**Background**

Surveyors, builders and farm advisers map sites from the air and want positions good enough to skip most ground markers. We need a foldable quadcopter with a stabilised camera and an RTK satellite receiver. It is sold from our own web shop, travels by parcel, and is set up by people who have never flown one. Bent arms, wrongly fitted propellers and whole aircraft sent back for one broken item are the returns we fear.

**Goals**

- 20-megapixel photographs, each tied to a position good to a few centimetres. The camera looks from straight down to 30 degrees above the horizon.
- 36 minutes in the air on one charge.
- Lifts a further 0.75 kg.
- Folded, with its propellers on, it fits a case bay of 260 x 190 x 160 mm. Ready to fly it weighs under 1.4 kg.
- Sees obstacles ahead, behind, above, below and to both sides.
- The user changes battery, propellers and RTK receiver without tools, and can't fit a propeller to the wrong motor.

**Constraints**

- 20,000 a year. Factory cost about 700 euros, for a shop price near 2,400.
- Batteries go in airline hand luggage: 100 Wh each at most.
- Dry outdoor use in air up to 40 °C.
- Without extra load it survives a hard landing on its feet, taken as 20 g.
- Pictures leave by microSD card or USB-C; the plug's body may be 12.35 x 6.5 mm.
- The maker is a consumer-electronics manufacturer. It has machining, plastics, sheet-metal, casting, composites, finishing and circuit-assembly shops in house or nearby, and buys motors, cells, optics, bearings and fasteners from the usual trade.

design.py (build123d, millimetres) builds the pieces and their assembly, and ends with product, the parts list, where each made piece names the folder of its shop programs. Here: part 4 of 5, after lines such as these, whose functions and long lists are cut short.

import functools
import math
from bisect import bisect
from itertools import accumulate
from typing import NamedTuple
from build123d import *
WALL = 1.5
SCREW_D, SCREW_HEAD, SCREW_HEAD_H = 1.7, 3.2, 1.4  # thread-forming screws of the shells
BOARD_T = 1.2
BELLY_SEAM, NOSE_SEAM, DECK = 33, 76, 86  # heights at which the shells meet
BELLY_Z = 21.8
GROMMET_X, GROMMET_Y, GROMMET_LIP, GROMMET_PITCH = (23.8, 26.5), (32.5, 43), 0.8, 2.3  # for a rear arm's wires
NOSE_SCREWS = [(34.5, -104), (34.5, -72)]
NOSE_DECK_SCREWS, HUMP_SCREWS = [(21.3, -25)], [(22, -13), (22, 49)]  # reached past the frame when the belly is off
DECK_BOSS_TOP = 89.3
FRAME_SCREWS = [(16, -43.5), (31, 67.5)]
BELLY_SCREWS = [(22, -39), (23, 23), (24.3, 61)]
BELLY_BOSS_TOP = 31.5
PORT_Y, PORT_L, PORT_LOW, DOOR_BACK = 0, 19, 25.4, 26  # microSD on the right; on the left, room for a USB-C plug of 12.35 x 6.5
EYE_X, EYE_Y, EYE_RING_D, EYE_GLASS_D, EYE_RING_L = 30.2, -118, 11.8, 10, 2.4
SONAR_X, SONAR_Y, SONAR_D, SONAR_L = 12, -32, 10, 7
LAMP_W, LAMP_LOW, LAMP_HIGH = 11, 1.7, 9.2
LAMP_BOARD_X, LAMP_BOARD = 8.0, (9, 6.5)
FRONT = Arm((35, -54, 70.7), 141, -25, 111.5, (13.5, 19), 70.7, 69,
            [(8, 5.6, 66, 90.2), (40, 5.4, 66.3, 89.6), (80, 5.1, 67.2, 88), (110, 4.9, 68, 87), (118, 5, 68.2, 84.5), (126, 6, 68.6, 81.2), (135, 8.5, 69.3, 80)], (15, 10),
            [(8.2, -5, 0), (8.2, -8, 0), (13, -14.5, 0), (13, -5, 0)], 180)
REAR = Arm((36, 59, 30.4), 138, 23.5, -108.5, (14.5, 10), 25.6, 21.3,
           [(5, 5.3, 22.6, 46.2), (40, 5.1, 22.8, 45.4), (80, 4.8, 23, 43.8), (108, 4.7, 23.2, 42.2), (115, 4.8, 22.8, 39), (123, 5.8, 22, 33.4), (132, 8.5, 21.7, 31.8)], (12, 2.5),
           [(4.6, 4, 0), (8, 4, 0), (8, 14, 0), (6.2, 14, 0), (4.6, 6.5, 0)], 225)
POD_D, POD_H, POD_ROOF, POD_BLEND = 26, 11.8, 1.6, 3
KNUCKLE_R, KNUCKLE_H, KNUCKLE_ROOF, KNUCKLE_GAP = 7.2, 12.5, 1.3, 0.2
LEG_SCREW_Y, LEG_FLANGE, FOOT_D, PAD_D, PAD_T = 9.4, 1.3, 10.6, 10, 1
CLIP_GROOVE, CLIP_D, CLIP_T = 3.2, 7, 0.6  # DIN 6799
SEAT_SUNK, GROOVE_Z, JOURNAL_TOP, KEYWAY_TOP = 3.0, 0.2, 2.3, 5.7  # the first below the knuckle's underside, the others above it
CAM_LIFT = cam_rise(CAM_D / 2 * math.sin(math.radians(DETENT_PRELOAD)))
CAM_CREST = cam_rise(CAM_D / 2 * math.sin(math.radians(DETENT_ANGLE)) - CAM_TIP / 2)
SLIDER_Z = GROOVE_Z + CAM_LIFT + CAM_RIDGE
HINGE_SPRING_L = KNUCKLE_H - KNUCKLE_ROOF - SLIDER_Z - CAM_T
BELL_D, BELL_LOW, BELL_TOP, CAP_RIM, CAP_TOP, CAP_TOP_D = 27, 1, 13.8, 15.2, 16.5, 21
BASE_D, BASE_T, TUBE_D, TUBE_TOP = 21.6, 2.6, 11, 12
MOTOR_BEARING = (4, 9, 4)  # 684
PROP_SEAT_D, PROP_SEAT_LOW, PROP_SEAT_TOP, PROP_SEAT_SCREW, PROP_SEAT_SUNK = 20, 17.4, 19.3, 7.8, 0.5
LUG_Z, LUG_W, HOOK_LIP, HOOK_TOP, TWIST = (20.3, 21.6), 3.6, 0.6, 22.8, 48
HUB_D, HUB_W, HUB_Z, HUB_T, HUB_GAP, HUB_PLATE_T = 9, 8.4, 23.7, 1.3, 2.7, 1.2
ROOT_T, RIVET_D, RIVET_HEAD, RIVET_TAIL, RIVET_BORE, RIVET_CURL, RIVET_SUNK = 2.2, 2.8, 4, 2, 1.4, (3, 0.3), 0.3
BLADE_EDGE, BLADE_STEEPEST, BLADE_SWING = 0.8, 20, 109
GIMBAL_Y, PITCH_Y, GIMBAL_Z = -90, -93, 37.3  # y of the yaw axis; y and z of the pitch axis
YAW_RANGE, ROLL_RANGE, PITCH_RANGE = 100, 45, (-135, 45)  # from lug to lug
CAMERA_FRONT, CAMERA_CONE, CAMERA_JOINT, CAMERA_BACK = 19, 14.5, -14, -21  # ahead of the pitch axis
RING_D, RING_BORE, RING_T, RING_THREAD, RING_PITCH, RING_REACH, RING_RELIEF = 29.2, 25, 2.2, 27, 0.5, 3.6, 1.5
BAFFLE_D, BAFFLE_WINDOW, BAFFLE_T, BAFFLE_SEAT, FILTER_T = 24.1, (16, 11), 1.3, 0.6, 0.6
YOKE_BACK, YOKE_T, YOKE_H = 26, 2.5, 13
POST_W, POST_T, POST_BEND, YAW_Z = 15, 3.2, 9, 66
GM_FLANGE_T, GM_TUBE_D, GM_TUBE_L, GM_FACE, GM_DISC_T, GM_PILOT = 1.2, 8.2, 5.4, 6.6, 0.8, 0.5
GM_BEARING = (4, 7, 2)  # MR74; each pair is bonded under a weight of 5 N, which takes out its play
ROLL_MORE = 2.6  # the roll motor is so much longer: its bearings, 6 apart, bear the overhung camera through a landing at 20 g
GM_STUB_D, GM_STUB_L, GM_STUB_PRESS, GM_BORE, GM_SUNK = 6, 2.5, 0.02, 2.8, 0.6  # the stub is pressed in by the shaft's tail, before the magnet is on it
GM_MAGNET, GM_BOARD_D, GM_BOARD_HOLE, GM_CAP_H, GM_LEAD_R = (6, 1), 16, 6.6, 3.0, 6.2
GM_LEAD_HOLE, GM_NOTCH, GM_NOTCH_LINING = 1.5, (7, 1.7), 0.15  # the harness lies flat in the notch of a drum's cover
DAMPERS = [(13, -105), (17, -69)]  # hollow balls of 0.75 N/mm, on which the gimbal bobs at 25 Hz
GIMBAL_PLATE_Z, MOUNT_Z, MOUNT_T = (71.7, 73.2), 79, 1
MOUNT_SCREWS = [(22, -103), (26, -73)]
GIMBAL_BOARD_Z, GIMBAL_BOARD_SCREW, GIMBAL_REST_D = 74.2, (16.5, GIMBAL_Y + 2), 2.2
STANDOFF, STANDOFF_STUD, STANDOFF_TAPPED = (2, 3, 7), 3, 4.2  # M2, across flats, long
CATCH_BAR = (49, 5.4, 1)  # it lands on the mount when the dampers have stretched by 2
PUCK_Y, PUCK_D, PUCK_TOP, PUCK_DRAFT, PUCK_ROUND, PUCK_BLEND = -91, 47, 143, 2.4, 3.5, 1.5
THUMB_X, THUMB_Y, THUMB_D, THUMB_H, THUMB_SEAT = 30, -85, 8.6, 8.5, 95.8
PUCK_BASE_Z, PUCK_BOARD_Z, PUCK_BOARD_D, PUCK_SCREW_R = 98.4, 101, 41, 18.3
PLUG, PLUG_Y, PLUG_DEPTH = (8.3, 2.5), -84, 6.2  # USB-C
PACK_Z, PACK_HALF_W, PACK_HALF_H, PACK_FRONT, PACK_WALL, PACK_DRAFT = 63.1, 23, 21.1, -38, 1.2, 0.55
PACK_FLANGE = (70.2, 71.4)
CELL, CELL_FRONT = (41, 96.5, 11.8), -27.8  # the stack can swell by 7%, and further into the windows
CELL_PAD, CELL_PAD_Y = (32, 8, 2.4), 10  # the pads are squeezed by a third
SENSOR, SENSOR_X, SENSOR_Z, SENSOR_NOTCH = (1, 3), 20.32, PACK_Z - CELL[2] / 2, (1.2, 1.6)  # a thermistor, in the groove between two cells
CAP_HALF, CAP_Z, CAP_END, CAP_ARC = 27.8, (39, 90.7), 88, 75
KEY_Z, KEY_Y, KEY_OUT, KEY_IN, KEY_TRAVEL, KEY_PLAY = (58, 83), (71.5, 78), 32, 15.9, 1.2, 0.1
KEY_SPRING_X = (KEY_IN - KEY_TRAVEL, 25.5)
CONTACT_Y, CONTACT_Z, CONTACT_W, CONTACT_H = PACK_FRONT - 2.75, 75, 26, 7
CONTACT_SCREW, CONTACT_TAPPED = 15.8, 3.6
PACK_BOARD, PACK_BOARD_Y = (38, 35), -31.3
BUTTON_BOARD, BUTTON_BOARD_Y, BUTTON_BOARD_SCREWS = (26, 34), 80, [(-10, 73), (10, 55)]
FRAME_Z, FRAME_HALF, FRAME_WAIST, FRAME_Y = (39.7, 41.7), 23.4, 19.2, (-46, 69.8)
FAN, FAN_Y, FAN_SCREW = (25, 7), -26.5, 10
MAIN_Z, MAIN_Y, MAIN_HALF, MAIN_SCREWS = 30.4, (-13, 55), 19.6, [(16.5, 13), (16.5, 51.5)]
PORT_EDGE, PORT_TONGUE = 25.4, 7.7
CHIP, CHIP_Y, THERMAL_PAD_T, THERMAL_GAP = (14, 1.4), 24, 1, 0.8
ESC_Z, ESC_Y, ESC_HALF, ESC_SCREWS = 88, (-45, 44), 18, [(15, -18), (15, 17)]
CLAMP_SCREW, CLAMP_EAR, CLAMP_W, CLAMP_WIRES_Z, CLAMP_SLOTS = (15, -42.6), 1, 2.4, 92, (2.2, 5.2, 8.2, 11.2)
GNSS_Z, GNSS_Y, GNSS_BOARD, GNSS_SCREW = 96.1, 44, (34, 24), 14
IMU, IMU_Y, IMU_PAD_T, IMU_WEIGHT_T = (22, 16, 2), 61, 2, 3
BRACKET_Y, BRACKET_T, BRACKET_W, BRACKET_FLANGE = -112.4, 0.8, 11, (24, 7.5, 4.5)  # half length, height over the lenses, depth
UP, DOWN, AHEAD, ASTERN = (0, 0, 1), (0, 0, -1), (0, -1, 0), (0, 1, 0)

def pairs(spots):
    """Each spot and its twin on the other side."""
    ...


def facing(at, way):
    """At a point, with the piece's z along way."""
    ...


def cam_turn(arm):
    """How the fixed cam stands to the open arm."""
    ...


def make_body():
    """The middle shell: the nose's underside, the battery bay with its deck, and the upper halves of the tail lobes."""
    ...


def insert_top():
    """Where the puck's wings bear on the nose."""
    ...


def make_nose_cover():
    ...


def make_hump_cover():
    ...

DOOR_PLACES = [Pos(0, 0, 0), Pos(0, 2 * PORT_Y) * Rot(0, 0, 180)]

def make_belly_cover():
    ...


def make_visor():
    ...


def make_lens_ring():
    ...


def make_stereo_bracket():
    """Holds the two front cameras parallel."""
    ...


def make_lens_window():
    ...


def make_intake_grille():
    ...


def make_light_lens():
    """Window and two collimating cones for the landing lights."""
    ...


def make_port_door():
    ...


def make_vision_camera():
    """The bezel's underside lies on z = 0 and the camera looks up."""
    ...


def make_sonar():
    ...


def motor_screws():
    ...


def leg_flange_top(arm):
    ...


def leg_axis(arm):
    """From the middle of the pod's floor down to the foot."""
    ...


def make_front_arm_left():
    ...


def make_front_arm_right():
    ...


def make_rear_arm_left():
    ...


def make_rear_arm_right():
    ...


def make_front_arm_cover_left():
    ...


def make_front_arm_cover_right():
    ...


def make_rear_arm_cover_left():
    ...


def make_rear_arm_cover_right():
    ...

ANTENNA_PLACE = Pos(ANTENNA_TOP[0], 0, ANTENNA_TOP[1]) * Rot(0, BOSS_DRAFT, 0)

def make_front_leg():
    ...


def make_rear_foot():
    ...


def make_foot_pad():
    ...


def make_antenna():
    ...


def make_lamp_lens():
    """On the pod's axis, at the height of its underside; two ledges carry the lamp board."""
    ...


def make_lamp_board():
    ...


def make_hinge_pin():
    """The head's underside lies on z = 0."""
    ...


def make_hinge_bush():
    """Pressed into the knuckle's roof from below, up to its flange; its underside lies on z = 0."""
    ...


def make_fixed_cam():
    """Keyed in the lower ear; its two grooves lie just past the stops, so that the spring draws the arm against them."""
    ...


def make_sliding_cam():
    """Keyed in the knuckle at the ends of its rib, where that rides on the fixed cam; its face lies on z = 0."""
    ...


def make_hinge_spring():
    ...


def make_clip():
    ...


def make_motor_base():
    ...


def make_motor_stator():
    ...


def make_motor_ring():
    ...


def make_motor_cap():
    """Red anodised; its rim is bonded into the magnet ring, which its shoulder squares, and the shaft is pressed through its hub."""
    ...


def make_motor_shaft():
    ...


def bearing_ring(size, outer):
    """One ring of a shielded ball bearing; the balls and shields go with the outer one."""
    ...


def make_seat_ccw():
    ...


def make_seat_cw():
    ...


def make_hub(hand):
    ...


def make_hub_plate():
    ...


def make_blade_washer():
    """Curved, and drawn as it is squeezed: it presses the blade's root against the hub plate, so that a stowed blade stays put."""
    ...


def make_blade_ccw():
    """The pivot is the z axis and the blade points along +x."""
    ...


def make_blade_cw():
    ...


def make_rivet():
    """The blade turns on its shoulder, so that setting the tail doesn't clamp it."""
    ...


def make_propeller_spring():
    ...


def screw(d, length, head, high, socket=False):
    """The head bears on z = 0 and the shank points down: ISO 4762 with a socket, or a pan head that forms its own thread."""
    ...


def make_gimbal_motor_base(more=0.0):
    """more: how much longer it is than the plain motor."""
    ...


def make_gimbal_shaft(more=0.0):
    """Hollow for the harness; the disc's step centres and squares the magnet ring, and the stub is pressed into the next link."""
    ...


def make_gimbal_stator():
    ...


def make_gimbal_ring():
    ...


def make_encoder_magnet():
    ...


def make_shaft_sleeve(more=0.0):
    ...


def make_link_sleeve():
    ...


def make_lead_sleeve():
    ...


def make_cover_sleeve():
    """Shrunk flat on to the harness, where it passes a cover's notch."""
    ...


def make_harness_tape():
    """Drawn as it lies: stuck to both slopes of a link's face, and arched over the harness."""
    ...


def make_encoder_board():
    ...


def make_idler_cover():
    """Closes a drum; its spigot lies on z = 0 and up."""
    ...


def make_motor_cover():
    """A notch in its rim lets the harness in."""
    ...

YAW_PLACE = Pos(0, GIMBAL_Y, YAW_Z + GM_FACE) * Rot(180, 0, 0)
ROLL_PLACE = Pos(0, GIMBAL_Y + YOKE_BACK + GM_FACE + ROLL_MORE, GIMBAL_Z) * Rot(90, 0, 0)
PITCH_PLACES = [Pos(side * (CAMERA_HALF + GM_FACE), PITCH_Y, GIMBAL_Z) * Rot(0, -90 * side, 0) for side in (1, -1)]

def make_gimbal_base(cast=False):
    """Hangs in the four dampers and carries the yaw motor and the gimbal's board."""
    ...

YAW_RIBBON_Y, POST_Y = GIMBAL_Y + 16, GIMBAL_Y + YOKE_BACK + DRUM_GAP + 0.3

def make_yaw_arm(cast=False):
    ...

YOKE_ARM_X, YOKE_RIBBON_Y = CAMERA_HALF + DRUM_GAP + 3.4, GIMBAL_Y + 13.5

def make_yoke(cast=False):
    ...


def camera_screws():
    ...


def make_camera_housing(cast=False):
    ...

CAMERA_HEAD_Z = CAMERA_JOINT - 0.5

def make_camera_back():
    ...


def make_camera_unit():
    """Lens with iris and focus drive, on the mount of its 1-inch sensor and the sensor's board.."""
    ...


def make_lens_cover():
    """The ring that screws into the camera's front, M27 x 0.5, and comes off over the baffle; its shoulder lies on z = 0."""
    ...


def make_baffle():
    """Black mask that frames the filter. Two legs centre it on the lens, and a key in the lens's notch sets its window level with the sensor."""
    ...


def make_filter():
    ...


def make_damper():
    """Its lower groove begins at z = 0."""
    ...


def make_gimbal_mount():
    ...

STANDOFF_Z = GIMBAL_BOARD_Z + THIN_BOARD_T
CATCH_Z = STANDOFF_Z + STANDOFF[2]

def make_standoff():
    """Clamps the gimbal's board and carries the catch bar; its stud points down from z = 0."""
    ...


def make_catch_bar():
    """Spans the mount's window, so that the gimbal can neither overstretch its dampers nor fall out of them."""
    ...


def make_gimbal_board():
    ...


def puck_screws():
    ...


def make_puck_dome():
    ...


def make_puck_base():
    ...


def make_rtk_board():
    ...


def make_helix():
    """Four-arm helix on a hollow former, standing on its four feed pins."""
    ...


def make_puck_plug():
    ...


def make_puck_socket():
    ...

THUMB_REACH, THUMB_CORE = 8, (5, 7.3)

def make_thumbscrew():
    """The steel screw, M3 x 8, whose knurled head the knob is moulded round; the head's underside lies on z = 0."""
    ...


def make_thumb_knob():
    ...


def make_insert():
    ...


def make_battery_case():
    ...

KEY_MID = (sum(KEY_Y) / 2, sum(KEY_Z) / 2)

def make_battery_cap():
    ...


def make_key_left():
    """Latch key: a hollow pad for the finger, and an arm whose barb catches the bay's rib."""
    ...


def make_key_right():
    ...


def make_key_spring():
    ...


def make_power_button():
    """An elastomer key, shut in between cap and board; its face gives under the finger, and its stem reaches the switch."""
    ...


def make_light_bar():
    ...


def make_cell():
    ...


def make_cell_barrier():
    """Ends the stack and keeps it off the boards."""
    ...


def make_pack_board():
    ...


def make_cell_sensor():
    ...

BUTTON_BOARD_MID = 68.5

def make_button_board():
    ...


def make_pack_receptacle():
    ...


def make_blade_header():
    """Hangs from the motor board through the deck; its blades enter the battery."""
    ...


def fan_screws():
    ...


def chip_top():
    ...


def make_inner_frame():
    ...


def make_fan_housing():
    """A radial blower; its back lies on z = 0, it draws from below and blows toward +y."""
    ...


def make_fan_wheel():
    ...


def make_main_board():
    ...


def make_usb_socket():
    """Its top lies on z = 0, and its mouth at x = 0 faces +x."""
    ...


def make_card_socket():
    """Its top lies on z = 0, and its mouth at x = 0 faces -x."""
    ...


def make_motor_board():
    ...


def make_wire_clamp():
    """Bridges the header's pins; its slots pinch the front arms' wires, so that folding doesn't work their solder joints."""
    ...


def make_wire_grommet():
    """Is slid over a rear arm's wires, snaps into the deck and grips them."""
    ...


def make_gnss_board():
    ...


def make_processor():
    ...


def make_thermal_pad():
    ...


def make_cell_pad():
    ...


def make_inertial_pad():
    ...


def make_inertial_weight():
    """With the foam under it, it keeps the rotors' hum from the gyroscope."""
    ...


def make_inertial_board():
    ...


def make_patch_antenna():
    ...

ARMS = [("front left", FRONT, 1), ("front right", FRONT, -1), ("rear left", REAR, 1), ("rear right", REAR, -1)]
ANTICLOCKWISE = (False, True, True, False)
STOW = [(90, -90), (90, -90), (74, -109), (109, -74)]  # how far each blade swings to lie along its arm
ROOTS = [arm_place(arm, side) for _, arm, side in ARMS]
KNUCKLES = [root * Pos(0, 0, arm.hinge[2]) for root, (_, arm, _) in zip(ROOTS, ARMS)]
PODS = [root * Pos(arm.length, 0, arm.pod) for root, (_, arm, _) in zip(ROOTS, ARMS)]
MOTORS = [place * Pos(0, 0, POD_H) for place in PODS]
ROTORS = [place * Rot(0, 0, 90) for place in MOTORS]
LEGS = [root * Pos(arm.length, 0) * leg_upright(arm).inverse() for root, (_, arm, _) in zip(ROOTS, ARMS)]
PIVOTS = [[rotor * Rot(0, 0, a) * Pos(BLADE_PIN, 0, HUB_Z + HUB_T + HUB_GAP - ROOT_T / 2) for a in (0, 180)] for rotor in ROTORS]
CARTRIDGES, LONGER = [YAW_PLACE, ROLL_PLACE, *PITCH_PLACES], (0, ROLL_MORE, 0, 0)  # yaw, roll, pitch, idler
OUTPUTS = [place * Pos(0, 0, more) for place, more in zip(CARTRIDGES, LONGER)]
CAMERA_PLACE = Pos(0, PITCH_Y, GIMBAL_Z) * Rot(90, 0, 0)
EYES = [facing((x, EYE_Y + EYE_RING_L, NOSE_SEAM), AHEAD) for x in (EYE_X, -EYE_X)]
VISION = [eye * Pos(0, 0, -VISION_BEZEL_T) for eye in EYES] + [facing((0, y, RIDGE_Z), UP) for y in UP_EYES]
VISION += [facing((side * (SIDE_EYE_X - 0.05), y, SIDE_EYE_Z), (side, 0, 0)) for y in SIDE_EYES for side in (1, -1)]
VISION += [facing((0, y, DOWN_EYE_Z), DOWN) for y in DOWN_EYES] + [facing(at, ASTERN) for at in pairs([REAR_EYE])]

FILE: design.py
PACK_BOARD_PLACE = Plane((0, PACK_BOARD_Y - BOARD_T, PACK_Z), x_dir=(-1, 0, 0), z_dir=ASTERN).location
BUTTON_BOARD_PLACE = Plane((0, BUTTON_BOARD_Y, BUTTON_BOARD_MID), x_dir=(-1, 0, 0), z_dir=ASTERN).location
LAMP_PLACE = facing((LAMP_BOARD_X, 0, (LAMP_LOW + LAMP_HIGH) / 2), (1, 0, 0))
CELL_Y = CELL_FRONT + CELL[1] / 2
IMU_Z = DECK + IMU_PAD_T + IMU_WEIGHT_T
FAN_PLACE = Pos(0, FAN_Y, FRAME_Z[0] - 1.5)


def from_below(spots, z):
    return [facing((*at, z), DOWN) for at in spots]


# The shells' screws, set by set
SHELL_SCREWS = {
    "legs": [root * facing((arm.length, way * LEG_SCREW_Y, leg_flange_top(arm) - LEG_FLANGE), DOWN) for root, (_, arm, _) in zip(ROOTS, ARMS) for way in (1, -1)],
    "motor board": [Pos(*at, ESC_Z + BOARD_T) for at in pairs(ESC_SCREWS)],
    "nose": from_below(pairs(NOSE_SCREWS), NOSE_SEAM - WALL) + from_below(pairs(NOSE_DECK_SCREWS), DECK_BOSS_TOP - WALL),
    "hump": from_below(pairs(HUMP_SCREWS), DECK_BOSS_TOP - WALL),
    "gnss": from_below(pairs([(GNSS_SCREW, GNSS_Y)]), GNSS_Z),
    "mount": from_below(pairs(MOUNT_SCREWS), MOUNT_Z),
    "button": [facing((x, BUTTON_BOARD_Y, z), AHEAD) for x, z in BUTTON_BOARD_SCREWS]}
SMALL_SCREWS = {
    "main board": from_below(pairs(MAIN_SCREWS), MAIN_Z),
    "fan": from_below(fan_screws(), FRAME_Z[0] - 3),
    "belly": from_below(pairs(BELLY_SCREWS), BELLY_BOSS_TOP - WALL),
    "receptacle": [facing(at, AHEAD) for at in pairs([(CONTACT_SCREW, PACK_FRONT, CONTACT_Z)])]}
LONG_SCREWS = {
    "frame": from_below(pairs(FRAME_SCREWS), FRAME_Z[0]),
    "clamp": [Pos(*at, ESC_Z + BOARD_T + CLAMP_EAR) for at in pairs([CLAMP_SCREW])]}


def copies(piece, places):
    return [place * piece for place in places]


def all_of(sets):
    return [place for places in sets.values() for place in places]


if __name__ == "__main__":
    motor_bearings = [motor * Pos(0, 0, z) for motor in MOTORS for z in (0, TUBE_TOP - MOTOR_BEARING[2])]
    gimbal_bearings = [place for back, output in zip(CARTRIDGES, OUTPUTS) for place in (back, output * Pos(0, 0, GM_TUBE_L - GM_BEARING[2]))]
    fixed_cams = [knuckle * Rot(0, 0, side * cam_turn(arm)) for knuckle, (_, arm, side) in zip(KNUCKLES, ARMS)]
    clips = [knuckle * Pos(0, 0, -SEAT_SUNK - CLIP_T) for knuckle in KNUCKLES] + [motor * Pos(0, 0, -CLIP_T) for motor in MOTORS]
    pads = [root * Pos(arm.length - arm.leg[1], 0) for root, (_, arm, _) in zip(ROOTS, ARMS)]
    link_sleeves = [Pos(0, YAW_RIBBON_Y, YAW_Z - 0.1 - YOKE_T), facing((YOKE_ARM_X, YOKE_RIBBON_Y, GIMBAL_Z), (1, 0, 0))]
    tapes = [Plane(at, x_dir=across, z_dir=out).location for at, across, out in (
        ((0, YAW_RIBBON_Y - 6, YAW_Z - 0.1 - YOKE_T), (1, 0, 0), DOWN), ((0, POST_Y + POST_T, GIMBAL_Z + 17.5), (1, 0, 0), ASTERN), ((8.5, GIMBAL_Y + YOKE_BACK - YOKE_T, GIMBAL_Z), UP, AHEAD))]
    thumbs = pairs([(THUMB_X, THUMB_Y, THUMB_SEAT)])
    cell_pads = [facing((0, CELL_PAD_Y, PACK_Z + way * 1.5 * CELL[2]), (0, 0, way)) for way in (-1, 1)] + [facing((0, CELL_FRONT + CELL[1], PACK_Z + k * CELL[2]), ASTERN) for k in (-1, 0, 1)]
    assembly = Compound(children=[
        Pos(0, 0, 0) * make_body(),  # Body-1
        Pos(0, 0, 0) * make_nose_cover(),  # Nose cover-1
        Pos(0, 0, 0) * make_hump_cover(),  # Hump cover-1
        Pos(0, 0, 0) * make_belly_cover(),  # Belly cover-1
        Pos(0, 0, 0) * make_visor(),  # Visor-1
        Pos(0, 0, 0) * make_intake_grille(),  # Intake grille-1
        Pos(0, 0, 0) * make_light_lens(),  # Landing light lens-1
        *copies(make_port_door(), DOOR_PLACES),  # Port door
        *copies(make_lens_ring(), EYES),  # Lens ring
        *copies(make_lens_window(), [eye * Pos(0, 0, EYE_RING_L - 0.9) for eye in EYES]),  # Lens window
        *copies(make_vision_camera(), VISION),  # Vision camera
        *copies(make_sonar(), [Pos(*at, BELLY_Z) for at in pairs([(SONAR_X, SONAR_Y)])]),  # Sonar
        Pos(0, 0, 0) * make_inner_frame(),  # Inner frame-1
        FAN_PLACE * make_fan_housing(),  # Fan housing-1
        FAN_PLACE * make_fan_wheel(),  # Fan wheel-1
        Pos(0, 0, MAIN_Z) * make_main_board(),  # Main board-1
        Pos(PORT_EDGE + 0.3, PORT_Y, MAIN_Z) * make_usb_socket(),  # USB socket-1
        Pos(1 - PORT_EDGE, PORT_Y, MAIN_Z) * make_card_socket(),  # Card socket-1
        Pos(0, CHIP_Y, MAIN_Z + BOARD_T) * make_processor(),  # Processor-1
        Pos(0, CHIP_Y, chip_top()) * make_thermal_pad(),  # Thermal pad-1
        Pos(0, 0, ESC_Z) * make_motor_board(),  # Motor board-1
        Pos(0, 0, 0) * make_blade_header(),  # Blade header-1
        Pos(0, 0, 0) * make_wire_clamp(),  # Wire clamp-1
        *copies(make_wire_grommet(), [Pos(0, 0, 0), Pos(-sum(GROMMET_X), 0)]),  # Wire grommet
        Pos(0, GNSS_Y, GNSS_Z) * make_gnss_board(),  # Satellite board-1
        Pos(0, GNSS_Y, GNSS_Z + BOARD_T) * make_patch_antenna(),  # Patch antenna-1
        Pos(0, IMU_Y, DECK) * make_inertial_pad(),  # Inertial pad-1
        Pos(0, IMU_Y, DECK + IMU_PAD_T) * make_inertial_weight(),  # Inertial weight-1
        Pos(0, IMU_Y, IMU_Z) * make_inertial_board(),  # Inertial board-1
        facing((0, BRACKET_Y, NOSE_SEAM), AHEAD) * make_stereo_bracket(),  # Stereo bracket-1
        ROOTS[0] * make_front_arm_left(),  # Front arm left-1
        ROOTS[1] * make_front_arm_right(),  # Front arm right-1
        ROOTS[2] * make_rear_arm_left(),  # Rear arm left-1
        ROOTS[3] * make_rear_arm_right(),  # Rear arm right-1
        ROOTS[0] * make_front_arm_cover_left(),  # Front arm cover left-1
        ROOTS[1] * make_front_arm_cover_right(),  # Front arm cover right-1
        ROOTS[2] * make_rear_arm_cover_left(),  # Rear arm cover left-1
        ROOTS[3] * make_rear_arm_cover_right(),  # Rear arm cover right-1
        *copies(make_front_leg(), LEGS[:2]),  # Front leg
        *copies(make_rear_foot(), LEGS[2:]),  # Rear foot
        *copies(make_foot_pad(), pads),  # Foot pad
        *copies(make_antenna(), [leg_place * ANTENNA_PLACE for leg_place in LEGS[:2]]),  # Antenna strip
        *copies(make_lamp_lens(), PODS),  # Lamp lens
        *copies(make_lamp_board(), [place * LAMP_PLACE for place in PODS]),  # Lamp board
        *copies(make_hinge_pin(), [knuckle * Pos(0, 0, KNUCKLE_H) for knuckle in KNUCKLES]),  # Hinge pin
        *copies(make_hinge_bush(), [knuckle * Pos(0, 0, KNUCKLE_H - KNUCKLE_ROOF) for knuckle in KNUCKLES]),  # Hinge bush
        *copies(make_fixed_cam(), fixed_cams),  # Fixed cam
        *copies(make_sliding_cam(), [knuckle * Pos(0, 0, SLIDER_Z) for knuckle in KNUCKLES]),  # Sliding cam
        *copies(make_hinge_spring(), [knuckle * Pos(0, 0, KNUCKLE_H - KNUCKLE_ROOF - HINGE_SPRING_L) for knuckle in KNUCKLES]),  # Hinge spring
        *copies(make_clip(), clips),  # Clip
        *copies(make_motor_base(), MOTORS),  # Motor base
        *copies(make_motor_stator(), MOTORS),  # Motor stator
        *copies(make_motor_ring(), ROTORS),  # Motor magnet ring
        *copies(make_motor_cap(), ROTORS),  # Motor cap
        *copies(make_motor_shaft(), ROTORS),  # Motor shaft
        *copies(bearing_ring(MOTOR_BEARING, True), motor_bearings),  # Motor bearing outer
        *copies(bearing_ring(MOTOR_BEARING, False), motor_bearings),  # Motor bearing inner
        *copies(make_seat_cw(), ROTORS[::3]),  # Propeller seat CW
        *copies(make_seat_ccw(), ROTORS[1:3]),  # Propeller seat CCW
        *copies(make_propeller_spring(), [rotor * Pos(0, 0, CAP_TOP) for rotor in ROTORS]),  # Propeller spring
        *copies(make_hub("CCW"), ROTORS[1:3]),  # Propeller hub
        *copies(make_hub("CW"), ROTORS[::3]),  # Propeller hub CW
        *copies(make_hub_plate(), [rotor * Pos(0, 0, HUB_Z + HUB_T + HUB_GAP) for rotor in ROTORS]),  # Hub plate
        *copies(make_blade_cw(), PIVOTS[0] + PIVOTS[3]),  # Blade CW
        *copies(make_blade_ccw(), PIVOTS[1] + PIVOTS[2]),  # Blade CCW
        *copies(make_blade_washer(), [pivot * Pos(0, 0, ROOT_T / 2 - HUB_GAP) for pair in PIVOTS for pivot in pair]),  # Blade washer
        *copies(make_rivet(), [pivot * Pos(0, 0, ROOT_T / 2 + HUB_PLATE_T - RIVET_SUNK) for pair in PIVOTS for pivot in pair]),  # Blade rivet
        Pos(0, 0, MOUNT_Z) * make_gimbal_mount(),  # Gimbal mount-1
        *copies(make_damper(), [Pos(*at, GIMBAL_PLATE_Z[0]) for at in pairs(DAMPERS)]),  # Damper
        Pos(0, 0, 0) * make_gimbal_base(),  # Gimbal base-1
        Pos(0, GIMBAL_Y, GIMBAL_BOARD_Z) * make_gimbal_board(),  # Gimbal board-1
        *copies(make_standoff(), [Pos(*at, STANDOFF_Z) for at in pairs([GIMBAL_BOARD_SCREW])]),  # Standoff
        Pos(0, GIMBAL_BOARD_SCREW[1], CATCH_Z) * make_catch_bar(),  # Catch bar-1
        *copies(make_harness_tape(), tapes),  # Harness tape
        Pos(0, 0, 0) * make_yaw_arm(),  # Yaw arm-1
        Pos(0, 0, 0) * make_yoke(),  # Yoke-1
        *copies(make_gimbal_motor_base(), [YAW_PLACE, *PITCH_PLACES]),  # Gimbal motor base
        ROLL_PLACE * make_gimbal_motor_base(ROLL_MORE),  # Roll motor base-1
        *copies(make_gimbal_shaft(), [YAW_PLACE, *PITCH_PLACES]),  # Gimbal shaft
        ROLL_PLACE * make_gimbal_shaft(ROLL_MORE),  # Roll shaft-1
        *copies(make_shaft_sleeve(), [YAW_PLACE, PITCH_PLACES[0]]),  # Shaft sleeve
        ROLL_PLACE * make_shaft_sleeve(ROLL_MORE),  # Roll sleeve-1
        *copies(make_link_sleeve(), link_sleeves),  # Link sleeve
        *copies(make_lead_sleeve(), [place * Pos(0, GM_LEAD_R) for place in CARTRIDGES[:3]]),  # Lead sleeve
        *copies(make_cover_sleeve(), [place * Rot(0, 180, 0) * facing((0, 0, (GM_SUNK + GM_NOTCH[1]) / 2), ASTERN) for place in CARTRIDGES[1:3]]),  # Cover sleeve
        *copies(make_gimbal_stator(), OUTPUTS[:3]),  # Gimbal stator
        *copies(make_gimbal_ring(), OUTPUTS[:3]),  # Gimbal magnet ring
        *copies(make_encoder_magnet(), CARTRIDGES[:3]),  # Encoder magnet
        *copies(bearing_ring(GM_BEARING, True), gimbal_bearings),  # Gimbal bearing outer
        *copies(bearing_ring(GM_BEARING, False), gimbal_bearings),  # Gimbal bearing inner
        *copies(make_encoder_board(), [place * Rot(180, 0, 0) for place in CARTRIDGES[1:3]]),  # Encoder board
        *copies(make_motor_cover(), [place * Rot(0, 180, 0) for place in CARTRIDGES[1:3]]),  # Drum cover

        CARTRIDGES[3] * Rot(0, 180, 0) * make_idler_cover(),  # Idler cover-1
        CAMERA_PLACE * make_camera_housing(),  # Camera housing-1
        CAMERA_PLACE * make_camera_back(),  # Camera back-1
        CAMERA_PLACE * make_camera_unit(),  # Camera unit-1
        CAMERA_PLACE * Pos(0, 0, CAMERA_FRONT) * make_lens_cover(),  # Lens cover-1
        CAMERA_PLACE * Pos(0, 0, CAMERA_FRONT + BAFFLE_SEAT) * make_baffle(),  # Baffle-1
        CAMERA_PLACE * Pos(0, 0, CAMERA_FRONT + BAFFLE_SEAT - FILTER_T) * make_filter(),  # Filter-1
        Pos(0, 0, 0) * make_puck_dome(),  # Puck dome-1
        Pos(0, 0, 0) * make_puck_base(),  # Puck base-1
        Pos(0, PUCK_Y, PUCK_BOARD_Z) * make_rtk_board(),  # RTK board-1
        Pos(0, PUCK_Y) * make_helix(),  # Helix antenna-1
        Pos(0, PLUG_Y) * make_puck_plug(),  # Puck plug-1
        Pos(0, PLUG_Y) * make_puck_socket(),  # Puck socket-1
        *copies(make_thumbscrew(), [Pos(*at) for at in thumbs]),  # Thumbscrew
        *copies(make_thumb_knob(), [Pos(*at) for at in thumbs]),  # Thumb knob
        *copies(make_insert(), [Pos(x, y, insert_top()) for x, y, _ in thumbs]),  # Insert
        Pos(0, 0, 0) * make_battery_case(),  # Battery case-1
        Pos(0, 0, 0) * make_battery_cap(),  # Battery cap-1
        Pos(0, 0, 0) * make_key_left(),  # Latch key left-1
        Pos(0, 0, 0) * make_key_right(),  # Latch key right-1
        *copies(make_key_spring(), [facing((side * KEY_SPRING_X[0], *KEY_MID), (side, 0, 0)) for side in (1, -1)]),  # Key spring
        Pos(0, 0, 0) * make_power_button(),  # Power button-1
        Pos(0, 0, 0) * make_light_bar(),  # Light bar-1
        *copies(make_cell(), [Pos(0, CELL_Y, PACK_Z + k * CELL[2]) for k in (-1, 0, 1)]),  # Cell
        facing((SENSOR_X, CELL_PAD_Y, SENSOR_Z), AHEAD) * make_cell_sensor(),  # Cell sensor-1
        *copies(make_cell_pad(), cell_pads),  # Cell pad
        *copies(make_cell_barrier(), [facing((0, y, PACK_Z), AHEAD) for y in (CELL_FRONT, PACK_FLANGE[1])]),  # Cell barrier
        PACK_BOARD_PLACE * make_pack_board(),  # Pack board-1
        Pos(0, 0, 0) * make_pack_receptacle(),  # Pack receptacle-1
        BUTTON_BOARD_PLACE * make_button_board(),  # Button board-1
        *copies(screw(SCREW_D, 5, SCREW_HEAD, SCREW_HEAD_H), all_of(SHELL_SCREWS)),  # Shell screw
        *copies(screw(SCREW_D, 6, SCREW_HEAD, SCREW_HEAD_H), all_of(LONG_SCREWS)),  # Long screw
        *copies(screw(SCREW_D, 8, SCREW_HEAD, SCREW_HEAD_H), from_below(puck_screws(), PUCK_BASE_Z)),  # Puck screw
        *copies(screw(1.6, 4, 3, 1.6, socket=True), all_of(SMALL_SCREWS)),  # Screw M1.6
        *copies(screw(1.6, 8, 3, 1.6, socket=True), [CAMERA_PLACE * place for place in from_below(camera_screws(), CAMERA_HEAD_Z)]),  # Camera screw
        *copies(screw(2, 4, 3.8, 2, socket=True), [Pos(*at, CATCH_Z + CATCH_BAR[2]) for at in pairs([GIMBAL_BOARD_SCREW])]),  # Gimbal screw
        *copies(screw(2, 4, 3.8, 2, socket=True), [motor * facing((*at, -POD_ROOF), DOWN) for motor in MOTORS for at in motor_screws()]),  # Motor screw
        *copies(screw(2, 5, 3.8, 2, socket=True), [rotor * Pos(*at, PROP_SEAT_TOP - PROP_SEAT_SUNK) for rotor in ROTORS for at in pairs([(PROP_SEAT_SCREW, 0)])]),  # Seat screw
    ])

    def made(name, material, finish, **more):
        return name, {"folder": name.lower().replace(" ", "_"), "material": material, "finish": finish, **more}

    def bought(name, what, material, finish, grams, **more):
        return name, {"bought": what, "material": material, "finish": finish, "grams": grams, **more}

    def named(piece, *numbers):
        return [f"{piece}-{n}" for n in numbers]

    def numbered(piece, sets, which):
        """The names of one set of screws."""
        first = sum(len(sets[key]) for key in list(sets)[:list(sets).index(which)])
        return named(piece, *range(first + 1, first + 1 + len(sets[which])))

    def spot(place, *local):
        return [round(v, 3) for v in (place * Pos(*local)).position]

    def way(place, *local):
        return [round(a - b, 4) for a, b in zip((place * Pos(*local)).position, place.position)]

    def put(what, source=None, travel=20, **more):
        return {"put": [what] if isinstance(what, str) else what, **({"from": list(source), "travel": travel} if source else {}), **more}

    def group(name, *steps):
        return {"group": name, "steps": list(steps)}

    def shell_screws(which):
        return numbered("Shell screw", SHELL_SCREWS, which)

    def small_screws(which):
        return numbered("Screw M1.6", SMALL_SCREWS, which)

    def long_screws(which):
        return numbered("Long screw", LONG_SCREWS, which)

    ORANGE, BLACK, GREY, GUN, RED = "#e8461a plastic", "#262628 plastic", "#3a3c42 plastic", "#77797e paint", "#d5301c anodised aluminium"
    ROTOR_MOTOR = "frameless outrunner motor 2208, 12 slots, 14 poles, 900 KV, 13.2 V 15 A"
    GIMBAL_MOTOR = "frameless gimbal motor 1303, 9 slots, 12 poles, 8 V 1 A"
    BLOWER = "radial fan with brushless motor, 25 x 25 x 7, 5 V 0.6 W"
    pieces = dict([
        made("Body", "PC-ABS", ORANGE), made("Nose cover", "PC-ABS", ORANGE), made("Hump cover", "PC-ABS", ORANGE), made("Belly cover", "PC-ABS", ORANGE),
        made("Visor", "PC", "#121214 plastic"), made("Intake grille", "PC-ABS", BLACK), made("Landing light lens", "PC", "clear"), made("Port door", "TPE", ORANGE),
        made("Lens ring", "aluminium 6061-T6", RED),
        bought("Lens window", "coated glass window 10 x 0.7", "glass", "#77797b plastic", 0.14),
        bought("Vision camera", "global-shutter vision camera module, 8.4 mm barrel with a flat, serial picture lane, 3.3 V 0.1 W", "plastic and glass", "#101012 plastic", 0.9),
        bought("Sonar", "ultrasonic transducer 10 mm, 40 kHz", "aluminium and piezoceramic", "#1c1c20 plastic", 1.1),
        made("Inner frame", "aluminium A380", "aluminium"),
        bought("Fan housing", BLOWER, "PBT", BLACK, 4), bought("Fan wheel", BLOWER, "PBT", GREY, 2),
        made("Main board", "FR4", "green"), made("Motor board", "FR4", "green"), made("Satellite board", "FR4", "green"),
        bought("USB socket", "USB-C socket, flat on a board, 9 x 3.2 x 7.4", "stainless steel", "stainless steel", 0.9),
        bought("Card socket", "microSD socket, push-push, 14 x 15 x 1.9", "stainless steel", "stainless steel", 0.8),
        bought("Processor", "vision and flight processor with stacked memory, BGA 14 x 14, 0.9 V 5 W", "epoxy", "black plastic", 0.7),
        made("Thermal pad", "rubber", "#7f9db8 rubber"),  # a ceramic-filled gap pad, 3 W/m K
        made("Wire clamp", "PC-ABS", BLACK), made("Wire grommet", "silicone", "black rubber"),
        made("Inertial pad", "foam", "dark grey foam"), made("Inertial weight", "brass C260", "brass"), made("Inertial board", "FR4", "green"),
        made("Stereo bracket", "stainless steel 304", "stainless steel"),
        bought("Blade header", "battery blade header, 10 poles, 2.3 pitch, 15 A a pole", "PBT and gilded copper", BLACK, 4.5),
        bought("Patch antenna", "ceramic GNSS patch antenna 15 x 15 x 4", "ceramic", "#d9b48f plastic", 3.6),
        *[made(f"{end} arm{part} {hand}", "PA6-GF30", BLACK) for end in ("Front", "Rear") for part in ("", " cover") for hand in ("left", "right")],
        made("Front leg", "PA6-GF30", BLACK), made("Rear foot", "PA6-GF30", BLACK), made("Foot pad", "rubber EPDM", "black rubber"),
        bought("Antenna strip", "dual-band dipole strip 2.4 and 5.8 GHz with coax", "FR4", "green", 0.5),
        made("Lamp lens", "PC", "#e6e8ee plastic"), made("Lamp board", "FR4", "green"),
        made("Hinge bush", "stainless steel 303", "stainless steel"),
        made("Hinge pin", "stainless steel 304", "stainless steel"), made("Fixed cam", "sintered steel", "blackened steel"), made("Sliding cam", "sintered steel", "blackened steel"),
        made("Hinge spring", "spring steel", "steel"), ("Clip", {"bought": "DIN6799 3.2"}),
        made("Motor base", "aluminium 6061-T6", "black anodised aluminium"), made("Motor cap", "aluminium 6061-T6", RED), made("Motor shaft", "stainless steel 303", "stainless steel"),
        bought("Motor stator", ROTOR_MOTOR, "electrical steel and copper", "copper", 18), bought("Motor magnet ring", ROTOR_MOTOR, "steel and NdFeB", "#18181a paint", 12.6),
        ("Motor bearing outer", {"bought": "BEARING 684"}), ("Motor bearing inner", {"bought": "BEARING 684"}),
        made("Propeller seat CW", "PA6-GF30", BLACK), made("Propeller seat CCW", "PA6-GF30", BLACK), made("Propeller spring", "stainless steel 304", "stainless steel"),
        made("Propeller hub", "PA6-GF30", BLACK), made("Propeller hub CW", "PA6-GF30", BLACK), made("Hub plate", "PA6-GF30", BLACK), made("Blade CW", "PA6-GF30", GREY), made("Blade CCW", "PA6-GF30", GREY),
        made("Blade rivet", "cold-heading steel C10C", "zinc steel", set=True),
        bought("Blade washer", "curved spring washer 3 x 6.5 x 0.15, free height 0.7", "stainless spring steel 301", "stainless steel", 0.03, flexible=True),
        made("Gimbal mount", "aluminium 5052-H32", "black anodised aluminium"), made("Damper", "silicone", "black rubber"), made("Catch bar", "aluminium 5052-H32", "black anodised aluminium"),
        bought("Standoff", "hexagon standoff M2 x 7, male and female, 3 across flats", "brass", "brass", 0.4,
               threads=[{"male": True, "d": STANDOFF[0], "pitch": 0.4, "from": [0, 0, 0], "to": [0, 0, -STANDOFF_STUD]},
                        {"male": False, "d": STANDOFF[0], "pitch": 0.4, "from": [0, 0, STANDOFF[2]], "to": [0, 0, STANDOFF[2] - STANDOFF_TAPPED]}]),
        bought("Harness tape", "acetate cloth tape 3 x 0.15, cut to length", "fabric", BLACK, 0.01),
        made("Gimbal base", "aluminium A380", "#2c2d30 paint"), made("Yaw arm", "aluminium A380", "#2c2d30 paint"), made("Yoke", "aluminium A380", GUN),
        made("Gimbal board", "FR4", "green"), made("Encoder board", "FR4", "green"),
        *[made(name, "aluminium 6061-T6", "aluminium") for name in ("Gimbal motor base", "Roll motor base")], *[made(name, "aluminium 7075-T6", "aluminium") for name in ("Gimbal shaft", "Roll shaft")],
        *[made(name, "aluminium 6061-T6", "#77797e anodised aluminium") for name in ("Drum cover", "Idler cover")],
        bought("Gimbal stator", GIMBAL_MOTOR, "electrical steel and copper", "copper", 1.8), bought("Gimbal magnet ring", GIMBAL_MOTOR, "steel and NdFeB", "blackened steel", 1.4),
        bought("Encoder magnet", "ring magnet 6 x 4 x 1, magnetised across, neodymium", "neodymium", "nickel", 0.12),
        bought("Gimbal bearing outer", "ball bearing MR74, 4 x 7 x 2", "bearing steel", "steel", 0.16), bought("Gimbal bearing inner", "ball bearing MR74, 4 x 7 x 2", "bearing steel", "steel", 0.08),
        made("Camera housing", "aluminium A380", GUN), made("Camera back", "aluminium A380", GUN), made("Lens cover", "aluminium 6061-T6", "#b4b6ba anodised aluminium"),
        bought("Camera unit", "camera module, 1-inch 20 MP sensor, 10.6 mm f/2.8 to f/11 lens, with inertial sensor, 8 V 1.5 W", "glass, aluminium and plastic", "#101012 plastic", 36),
        made("Baffle", "PC", "#0c0c0c plastic"),
        bought("Filter", "infrared cut filter 17.4 x 12.4 x 0.6", "glass", "#2fa878 plastic", 0.3),
        *[bought(f"{where} sleeve", f"PTFE sleeving {size}, cut to length", "PTFE", "white plastic", grams)
          for where, size, grams in (("Shaft", "2.9 x 2.3", 0.05), ("Roll", "2.9 x 2.3", 0.07), ("Link", "2.9 x 2.3", 0.013), ("Lead", "1.6 x 1.0", 0.003))],
        bought("Cover sleeve", "PVC heat-shrink sleeving 4.9 x 4.6, cut to length", "PVC", BLACK, 0.01),
        made("Puck dome", "PC", ORANGE), made("Puck base", "PC", ORANGE), made("RTK board", "FR4", "green"),
        bought("Helix antenna", "quadrifilar helix antenna, GNSS L1 and L2", "polyimide and copper", "#c9922e plastic", 9),
        bought("Puck plug", "USB-C plug, upright on a board", "stainless steel", "stainless steel", 0.8), bought("Puck socket", "USB-C socket with lead, sealed", "stainless steel", "stainless steel", 1),
        made("Thumbscrew", "stainless steel 304", "stainless steel", threads=[{"male": True, "d": 3, "pitch": 0.5, "from": [0, 0, -1], "to": [0, 0, -THUMB_REACH]}]),
        made("Thumb knob", "PC-ABS", ORANGE), ("Insert", {"bought": "INSERT M3x4"}),
        made("Battery case", "PC-ABS V0", ORANGE), made("Battery cap", "PC-ABS V0", ORANGE), made("Latch key left", "PC-ABS V0", ORANGE), made("Latch key right", "PC-ABS V0", ORANGE),
        made("Key spring", "stainless steel 304", "stainless steel"), made("Power button", "TPE", ORANGE), made("Light bar", "PC", "clear"),
        bought("Cell", "lithium polymer pouch cell 3.85 V 7100 mAh, 11.8 x 41 x 96.5, wrapped, with tabs", "aluminium laminate", "#17171a plastic", 105),
        bought("Cell sensor", "NTC bead thermistor 10k, 1 x 3, with leads and plug", "epoxy", "black plastic", 0.01),
        made("Cell pad", "foam", "dark grey foam"), made("Cell barrier", "PC V0", BLACK), made("Pack board", "FR4", "green"), made("Button board", "FR4", "green"),
        bought("Pack receptacle", "battery blade receptacle with flange, 10 poles, 2.3 pitch, 15 A a pole", "PBT and gilded copper", BLACK, 3,
               threads=[{"male": False, "d": 1.6, "pitch": 0.35, "from": [x, PACK_FRONT + PACK_WALL, CONTACT_Z], "to": [x, PACK_FRONT + PACK_WALL + CONTACT_TAPPED, CONTACT_Z]} for x in (CONTACT_SCREW, -CONTACT_SCREW)]),
        *[(name, {"bought": size, "finish": "blackened steel"}) for name, size in (
            ("Shell screw", "TAPPING 1.7x5"), ("Long screw", "TAPPING 1.7x6"), ("Puck screw", "TAPPING 1.7x8"),
            # the M1.6 screws come with a locking patch on the thread
            ("Screw M1.6", "ISO4762 M1.6x4"), ("Camera screw", "ISO4762 M1.6x8"), ("Gimbal screw", "ISO4762 M2x4"), ("Motor screw", "ISO4762 M2x4"), ("Seat screw", "ISO4762 M2x5"))]])
    pieces["Lens cover"]["threads"] = [{"male": True, "d": RING_THREAD, "pitch": RING_PITCH, "from": [0, 0, -RING_RELIEF], "to": [0, 0, -RING_REACH]}]
    pieces["Camera housing"]["threads"] = [{"male": False, "d": RING_THREAD, "pitch": RING_PITCH, "from": [0, 0, CAMERA_FRONT], "to": [0, 0, CAMERA_FRONT - RING_REACH - 0.6]}]

    bodies, joins, joints, stops, followers, springs, drives, order, propellers = {"frame": ["Body-1"]}, [], [], [], [], [], [], [], []

    # ---- arms, hinges, rotors and propellers
    def stowed(k):
        """Both blades of a rotor laid back along their arm."""
        return {f"{ARMS[k][0]} blade {n}": angle for n, angle in zip((1, 2), STOW[k])}

    for k, (name, arm, side) in enumerate(ARMS):
        n, (end, hand) = k + 1, name.split()
        shell, cover = f"{end.title()} arm {hand}-1", f"{end.title()} arm cover {hand}-1"
        foot = f"Front leg-{n}" if arm is FRONT else f"Rear foot-{n - 2}"
        turning, twin = "CCW" if ANTICLOCKWISE[k] else "CW", 1 + k // 2
        seat, blades = f"Propeller seat {turning}-{twin}", named(f"Blade {turning}", 2 * twin - 1, 2 * twin)
        hub = f"Propeller hub-{twin}" if ANTICLOCKWISE[k] else f"Propeller hub CW-{twin}"
        outers, inners, rivets, washers = (named(piece, 2 * n - 1, 2 * n) for piece in ("Motor bearing outer", "Motor bearing inner", "Blade rivet", "Blade washer"))
        base, stator, ring, cap, shaft, plate, pad, lens, lamp, pin, fixed, sliding, spring, lift, bush = (f"{piece}-{n}" for piece in (
            "Motor base", "Motor stator", "Motor magnet ring", "Motor cap", "Motor shaft", "Hub plate", "Foot pad", "Lamp lens", "Lamp board",
            "Hinge pin", "Fixed cam", "Sliding cam", "Hinge spring", "Propeller spring", "Hinge bush"))
        aerial = named("Antenna strip", n) if arm is FRONT else []
        base_screws, seat_screws = named("Motor screw", *range(4 * k + 1, 4 * n + 1)), named("Seat screw", 2 * n - 1, 2 * n)
        leg_screws = shell_screws("legs")[2 * k:2 * n]
        bodies[f"{name} arm"] = [shell, cover, foot, pad, lens, lamp, base, stator, spring, bush, *aerial, *outers, *base_screws, *leg_screws]
        bodies[f"{name} cam"] = [sliding]
        bodies[f"{name} rotor"] = [ring, cap, shaft, f"Clip-{n + 4}", seat, lift, hub, plate, *inners, *rivets, *washers, *seat_screws]
        joins += [[cover, shell, "weld"],  # by ultrasound; the bead that melts is left out
                  [hub, seat, "snap"],  # a sprung bayonet: pushed down, turned, and let go behind two lips
                  [pad, foot, "glue"], [lens, shell, "glue"], [lamp, lens, "glue"], [stator, base, "glue"], [ring, cap, "glue"], [shaft, cap, "press"], [lift, seat, "press"], [bush, shell, "press"],
                  *[[bolt, base, "glue"] for bolt in base_screws], *[[bolt, cap, "glue"] for bolt in seat_screws],  # threadlocker
                  *[[strip, foot, "glue"] for strip in aerial], *[[outer, base, "press"] for outer in outers], *[[inner, shaft, "glue"] for inner in inners], *[[rivet, hub, "stake"] for rivet in rivets]]
        fold, swing = f"{name} fold", abs(arm.fold)
        after = stowed(k) | ({**stowed(k + 2), f"{ARMS[k + 2][0]} fold": abs(REAR.fold)} if arm is FRONT else {})
        joints += [{"name": fold, "type": "hinge", "on": "frame", "moves": f"{name} arm", "at": spot(KNUCKLES[k], 0, 0, KNUCKLE_H / 2), "axis": [0, 0, side * math.copysign(1, arm.fold)],
                    "range": [0, swing], "after": after, "holds_by": [sliding, fixed], "lifted": True},
                   {"name": f"{name} detent", "type": "slide", "on": f"{name} arm", "moves": f"{name} cam", "at": spot(KNUCKLES[k], 0, 0, SLIDER_Z), "axis": list(UP), "range": [0, round(CAM_CREST - CAM_LIFT + 0.05, 2)]},
                   {"name": f"{name} propeller", "type": "hinge", "on": f"{name} arm", "moves": f"{name} rotor", "at": spot(MOTORS[k], 0, 0, TUBE_TOP / 2), "axis": list(UP if ANTICLOCKWISE[k] else DOWN)}]
        for i, (blade, washer, pivot) in enumerate(zip(blades, washers, PIVOTS[k]), 1):
            bodies[f"{name} blade {i}"] = [blade]
            joints.append({"name": f"{name} blade {i}", "type": "hinge", "on": f"{name} rotor", "moves": f"{name} blade {i}", "at": spot(pivot, 0, 0, 0), "axis": list(UP), "range": [-BLADE_SWING, BLADE_SWING],
                           "holds_by": [washer, blade]})
            stops += [{"joint": f"{name} blade {i}", "at": at, "between": [blade, hub]} for at in (-BLADE_SWING, BLADE_SWING)]
        stops += [{"joint": fold, "at": at, "between": [shell, "Body-1"]} for at in (0, swing)]
        followers.append({"joint": f"{name} detent", "between": [sliding, fixed], "toward": -1})
        springs.append({"copy": spring, "from": [f"{name} arm", spot(KNUCKLES[k], 0, 0, KNUCKLE_H - KNUCKLE_ROOF)], "to": [f"{name} cam", spot(KNUCKLES[k], 0, 0, KNUCKLE_H - KNUCKLE_ROOF - HINGE_SPRING_L)]})
        drives.append({"joint": f"{name} propeller", "by": [stator, ring], "rated": 0.09, "peak": 0.115, "speed": 54000})  # 0.0106 N m an ampere, 11 A at most; 9000 rpm
        along_leg = list(Vector(way(ROOTS[k], *leg_axis(arm))).normalized())
        order += [
            group(f"{name} bell", put(cap), put(shaft, UP, 25), put(ring, DOWN, 20)),
            group(f"{name} motor", put(base), put([outers[0], inners[0]], DOWN, 8), put([outers[1], inners[1]], UP, 8), put(stator, UP, 14), put(f"@{name} bell", UP, 20),
                  put(f"Clip-{n + 4}", way(MOTORS[k], -1, 0, 0), 16), put(seat, UP, 12), put(seat_screws, UP, 10), put(lift, UP, 12)),
            group(f"{name} lamp", put(lens), put(lamp, way(PODS[k], -1, 0, 0), 8)),
            group(f"{name} leg", put(foot), put(pad, DOWN, 5), *[put(strip, [-v for v in along_leg], 60) for strip in aerial]),
            # the wires are laid into the open beam and round the hinge before the cover is welded on
            group(f"{name} arm", put(shell), put(bush, DOWN, 15), put(f"@{name} motor", UP, 10), put(base_screws, DOWN, 16), put(f"@{name} lamp", DOWN, 14), put(cover, DOWN, 10),
                  put(f"@{name} leg", along_leg, 10), put(leg_screws, DOWN, 10), put(spring, DOWN, 15), put(sliding, DOWN, 10), put(fixed, DOWN, 8), put(pin, UP, 22),
                  put(f"Clip-{n}", way(KNUCKLES[k], -1, 0, 0), 12))]
        propellers += [group(f"{name} propeller", put(hub), put(washers, UP, 6), put(blades, UP, 12), put(plate, UP, 8), put(rivets, UP, 10)),
                       put(f"@{name} propeller", UP, 12, turn={"at": spot(MOTORS[k], 0, 0, 0), "axis": list(UP if ANTICLOCKWISE[k] else DOWN), "angle": TWIST})]

    # ---- gimbal
    links = [("frame", "Gimbal base-1"), ("yaw arm", "Yaw arm-1"), ("yoke", "Yoke-1"), ("camera", "Camera housing-1")]
    bodies |= {"yaw arm": ["Yaw arm-1", "Encoder board-1", "Drum cover-1", "Link sleeve-1", "Cover sleeve-1", *named("Harness tape", 1, 2)],
               "yoke": ["Yoke-1", "Encoder board-2", "Drum cover-2", "Idler cover-1", "Link sleeve-2", "Cover sleeve-2", "Harness tape-3"],
               "camera": ["Camera housing-1", "Camera back-1", "Camera unit-1", "Lens cover-1", "Baffle-1", "Filter-1", *named("Camera screw", 1, 2, 3, 4)]}
    spindles = [("Gimbal motor base-1", "Gimbal shaft-1", "Shaft sleeve-1"), ("Roll motor base-1", "Roll shaft-1", "Roll sleeve-1"),
                ("Gimbal motor base-2", "Gimbal shaft-2", "Shaft sleeve-2"), ("Gimbal motor base-3", "Gimbal shaft-3", None)]
    for k, (place, (base, shaft, liner)) in enumerate(zip(CARTRIDGES, spindles)):
        n, (still, housing), (moving, link) = k + 1, *links[min(k, 2):min(k, 2) + 2]
        stator, ring, magnet, bush = (f"{piece}-{n}" for piece in ("Gimbal stator", "Gimbal magnet ring", "Encoder magnet", "Lead sleeve"))
        outers, inners = (named(piece, 2 * n - 1, 2 * n) for piece in ("Gimbal bearing outer", "Gimbal bearing inner"))
        out, back, driven = way(place, 0, 0, 1), way(place, 0, 0, -1), k < 3
        bodies[still] += [base, *outers] + [stator, bush] * driven
        bodies[moving] += [shaft, *inners] + [ring, magnet, liner] * driven
        joins += [[base, housing, "glue"], [shaft, link, "press"], *[[outer, base, "glue"] for outer in outers], *[[inner, shaft, "glue"] for inner in inners]]
        joins += [[stator, base, "glue"], [ring, shaft, "glue"], [magnet, shaft, "glue"], [liner, shaft, "press"], [bush, base, "press"]] * driven
        order += [group(f"gimbal rotor {n}", put(shaft), put(ring, back, 12), put(liner, out, 14))] * driven
        order.append(group(f"gimbal motor {n}", put(base), put([outers[0], inners[0]], back, 5), put([outers[1], inners[1]], out, 5),
                           *([put(bush, back, 4), put(stator, out, 8), put(f"@gimbal rotor {n}", out, 12)] if driven else [put(shaft, out, 10)])))
    for k, (name, axis, span) in enumerate((("gimbal yaw", UP, (-YAW_RANGE, YAW_RANGE)), ("gimbal roll", AHEAD, (-ROLL_RANGE, ROLL_RANGE)), ("gimbal pitch", (-1, 0, 0), PITCH_RANGE))):
        joints.append({"name": name, "type": "hinge", "on": links[k][0], "moves": links[k + 1][0], "at": spot(CARTRIDGES[k], 0, 0, GM_TUBE_L / 2), "axis": list(axis), "range": list(span)})
        stops += [{"joint": name, "at": at, "between": [links[k + 1][1], links[k][1]]} for at in span]
        drives.append({"joint": name, "by": [f"Gimbal stator-{k + 1}", f"Gimbal magnet ring-{k + 1}"], "rated": 0.004, "peak": 0.01, "speed": 300})
    joins += [["Encoder board-1", "Roll motor base-1", "glue"], ["Encoder board-2", "Gimbal motor base-2", "glue"], ["Drum cover-1", "Yaw arm-1", "glue"], ["Drum cover-2", "Yoke-1", "glue"],
              ["Idler cover-1", "Yoke-1", "glue"], ["Baffle-1", "Camera unit-1", "glue"], ["Filter-1", "Baffle-1", "glue"], ["Link sleeve-1", "Yaw arm-1", "press"], ["Link sleeve-2", "Yoke-1", "press"],
              *[[f"Cover sleeve-{n}", f"Drum cover-{n}", "glue"] for n in (1, 2)], *[[f"Harness tape-{n}", link, "glue"] for n, link in enumerate(("Yaw arm-1", "Yaw arm-1", "Yoke-1"), 1)],
              *[[damper, plate, "snap"] for damper in named("Damper", 1, 2, 3, 4) for plate in ("Gimbal base-1", "Gimbal mount-1")]]
    LEFT, RIGHT = (1, 0, 0), (-1, 0, 0)
    order += [
        group("baffle", put("Baffle-1"), put("Filter-1", ASTERN, 6)),
        group("camera", put("Camera housing-1"), put("Camera unit-1", ASTERN, 35), put("@baffle", AHEAD, 8), put("Lens cover-1", AHEAD, 6)),
        *[group(f"drum cover {n}", put(f"Drum cover-{n}"), put(f"Cover sleeve-{n}", way(CARTRIDGES[n], 0, 1, 0), 4)) for n in (1, 2)],
        group("gimbal", put("Yoke-1"), put("Link sleeve-2", LEFT, 5), put("@camera", AHEAD, 45), put("@gimbal motor 3", LEFT, 14), put("@gimbal motor 4", RIGHT, 14), put("Encoder magnet-3", LEFT, 4),
              put("Encoder board-2", LEFT, 5), put("Idler cover-1", RIGHT, 5),
              put("Yaw arm-1", ASTERN, 45), put("Link sleeve-1", UP, 5), put("@gimbal motor 2", ASTERN, 16), put("Encoder magnet-2", ASTERN, 4), put("Encoder board-1", ASTERN, 5),
              put("Gimbal base-1", UP, 10), put("@gimbal motor 1", UP, 14), put("Encoder magnet-1", UP, 4), put("Gimbal board-1", UP, 6), put(named("Standoff", 1, 2), UP, 8),
              # with both drums and the camera open, the harness is threaded from the top, its longest branch first, plugged at its four ends and taped down; then all is shut
              put("Harness tape-1", DOWN, 3), put("Harness tape-2", ASTERN, 3), put("Harness tape-3", path=[[0, -0.5, 0], [0, 0, -16]]),
              put("Camera back-1", path=[[0, 3.6, 0], [0, 0, -40]]), put(named("Camera screw", 1, 2, 3, 4), ASTERN, 16), put("@drum cover 2", LEFT, 5), put("@drum cover 1", ASTERN, 5),
              put(named("Damper", 1, 2, 3, 4), UP, 12), put("Gimbal mount-1", UP, 8), put("Catch bar-1", UP, 5), put(named("Gimbal screw", 1, 2), UP, 8))]

    # ---- battery
    keys = ["Latch key left-1", "Latch key right-1"]
    bodies |= {"battery": ["Battery case-1", "Battery cap-1", "Power button-1", "Light bar-1", "Pack board-1", "Pack receptacle-1", "Button board-1", "Cell sensor-1",
                           *named("Cell", 1, 2, 3), *named("Cell pad", *range(1, 6)), *named("Cell barrier", 1, 2), *named("Key spring", 1, 2), *shell_screws("button"), *small_screws("receptacle")],
               "left key": keys[:1], "right key": keys[1:], "fan wheel": ["Fan wheel-1"]}
    joints.append({"name": "battery", "type": "slide", "on": "frame", "moves": "battery", "at": [0, 0, PACK_Z], "axis": list(ASTERN), "range": [0, 130], "comes_out": True,
                   "after": {"left key": KEY_TRAVEL, "right key": KEY_TRAVEL}, "holds_by": [keys[0], "Body-1"]})
    stops.append({"joint": "battery", "at": 0, "between": ["Battery case-1", "Body-1"]})
    for n, (name, side) in enumerate((("left key", 1), ("right key", -1))):
        joints.append({"name": name, "type": "slide", "on": "battery", "moves": name, "at": [side * CAP_HALF, *KEY_MID], "axis": [-side, 0, 0], "range": [0, KEY_TRAVEL]})
        stops += [{"joint": name, "at": at, "between": [keys[n], "Battery cap-1"]} for at in (0, KEY_TRAVEL)]
        springs.append({"copy": f"Key spring-{n + 1}", "from": ["battery", [side * KEY_SPRING_X[0], *KEY_MID]], "to": [name, [side * KEY_SPRING_X[1], *KEY_MID]]})
    joins += [["Battery cap-1", "Battery case-1", "weld"],  # by ultrasound; the bead that melts is left out
              ["Light bar-1", "Battery cap-1", "glue"], ["Pack receptacle-1", "Pack board-1", "solder"],
              ["Cell-1", "Cell-2", "glue"], ["Cell-2", "Cell-3", "glue"], ["Cell pad-1", "Cell-1", "glue"], ["Cell pad-2", "Cell-3", "glue"], ["Cell barrier-1", "Cell-2", "glue"],
              *[["Cell sensor-1", cell, "glue"] for cell in named("Cell", 1, 2)],
              *[[f"Cell pad-{n + 2}", held, "glue"] for n in (1, 2, 3) for held in (f"Cell-{n}", "Cell barrier-2")]]
    order += [
        group("pack board", put("Pack board-1"), put("Pack receptacle-1", AHEAD, 8)),
        group("cells", put("Cell-2"), put("Cell-1", DOWN, 15), put("Cell-3", UP, 15), put("Cell pad-1", DOWN, 5), put("Cell pad-2", UP, 5), put("Cell sensor-1", LEFT, 4),
              put("Cell barrier-1", AHEAD, 6), put(named("Cell pad", 3, 4, 5), ASTERN, 5), put("Cell barrier-2", ASTERN, 5)),
        group("battery cap", put("Battery cap-1"), put("Light bar-1", ASTERN, 8), put("Power button-1", AHEAD, 20), put("Button board-1", AHEAD, 15), put(shell_screws("button"), AHEAD, 15),
              put(keys, AHEAD, 12), put(named("Key spring", 1, 2), AHEAD, 10)),
        # on the bench the pack board is slid over the cells' tabs, which are folded and soldered on its front, and its two leads are plugged; it goes in with the cells
        group("battery", put("Battery case-1"), put("@pack board", ASTERN, 115), put("@cells", ASTERN, 105), put(small_screws("receptacle"), AHEAD, 8), put("@battery cap", ASTERN, 12))]

    # ---- fuselage, boards and puck
    eyes = named("Vision camera", *range(1, 13))
    joints.append({"name": "cooling fan", "type": "hinge", "on": "frame", "moves": "fan wheel", "at": spot(FAN_PLACE, 0, 0, -2), "axis": list(UP)})
    drives.append({"joint": "cooling fan", "by": ["Fan housing-1", "Fan wheel-1"], "rated": 0.0002, "peak": 0.0004, "speed": 60000})
    joins += [[eye, host, "glue"] for eye, host in zip(eyes, ["Visor-1"] * 2 + ["Hump cover-1"] * 6 + ["Belly cover-1"] * 4)]
    for n in (1, 2):
        joins += [[f"Lens ring-{n}", "Visor-1", "glue"], [f"Lens window-{n}", f"Lens ring-{n}", "glue"], [f"Sonar-{n}", "Belly cover-1", "glue"], [f"Port door-{n}", "Belly cover-1", "snap"],
                  [f"Wire grommet-{n}", "Body-1", "snap"], [f"Thumb knob-{n}", f"Thumbscrew-{n}", "overmould"],
                  [f"Insert-{n}", "Nose cover-1", "press"]]  # knurled and set hot
    joins += [["Visor-1", "Body-1", "glue"], ["Intake grille-1", "Hump cover-1", "glue"], ["Landing light lens-1", "Belly cover-1", "glue"], ["Puck socket-1", "Nose cover-1", "glue"],
              ["Processor-1", "Main board-1", "solder"], ["USB socket-1", "Main board-1", "solder"], ["Card socket-1", "Main board-1", "solder"], ["Blade header-1", "Motor board-1", "solder"], ["Patch antenna-1", "Satellite board-1", "solder"],
              ["Helix antenna-1", "RTK board-1", "solder"], ["Puck plug-1", "RTK board-1", "solder"],
              ["Thermal pad-1", "Processor-1", "glue"],  # it sticks by its own tack, and the frame squeezes it by a fifth
              ["Inertial pad-1", "Body-1", "glue"], ["Inertial weight-1", "Inertial pad-1", "glue"], ["Inertial board-1", "Inertial weight-1", "glue"], *[["Stereo bracket-1", eye, "glue"] for eye in eyes[:2]]]
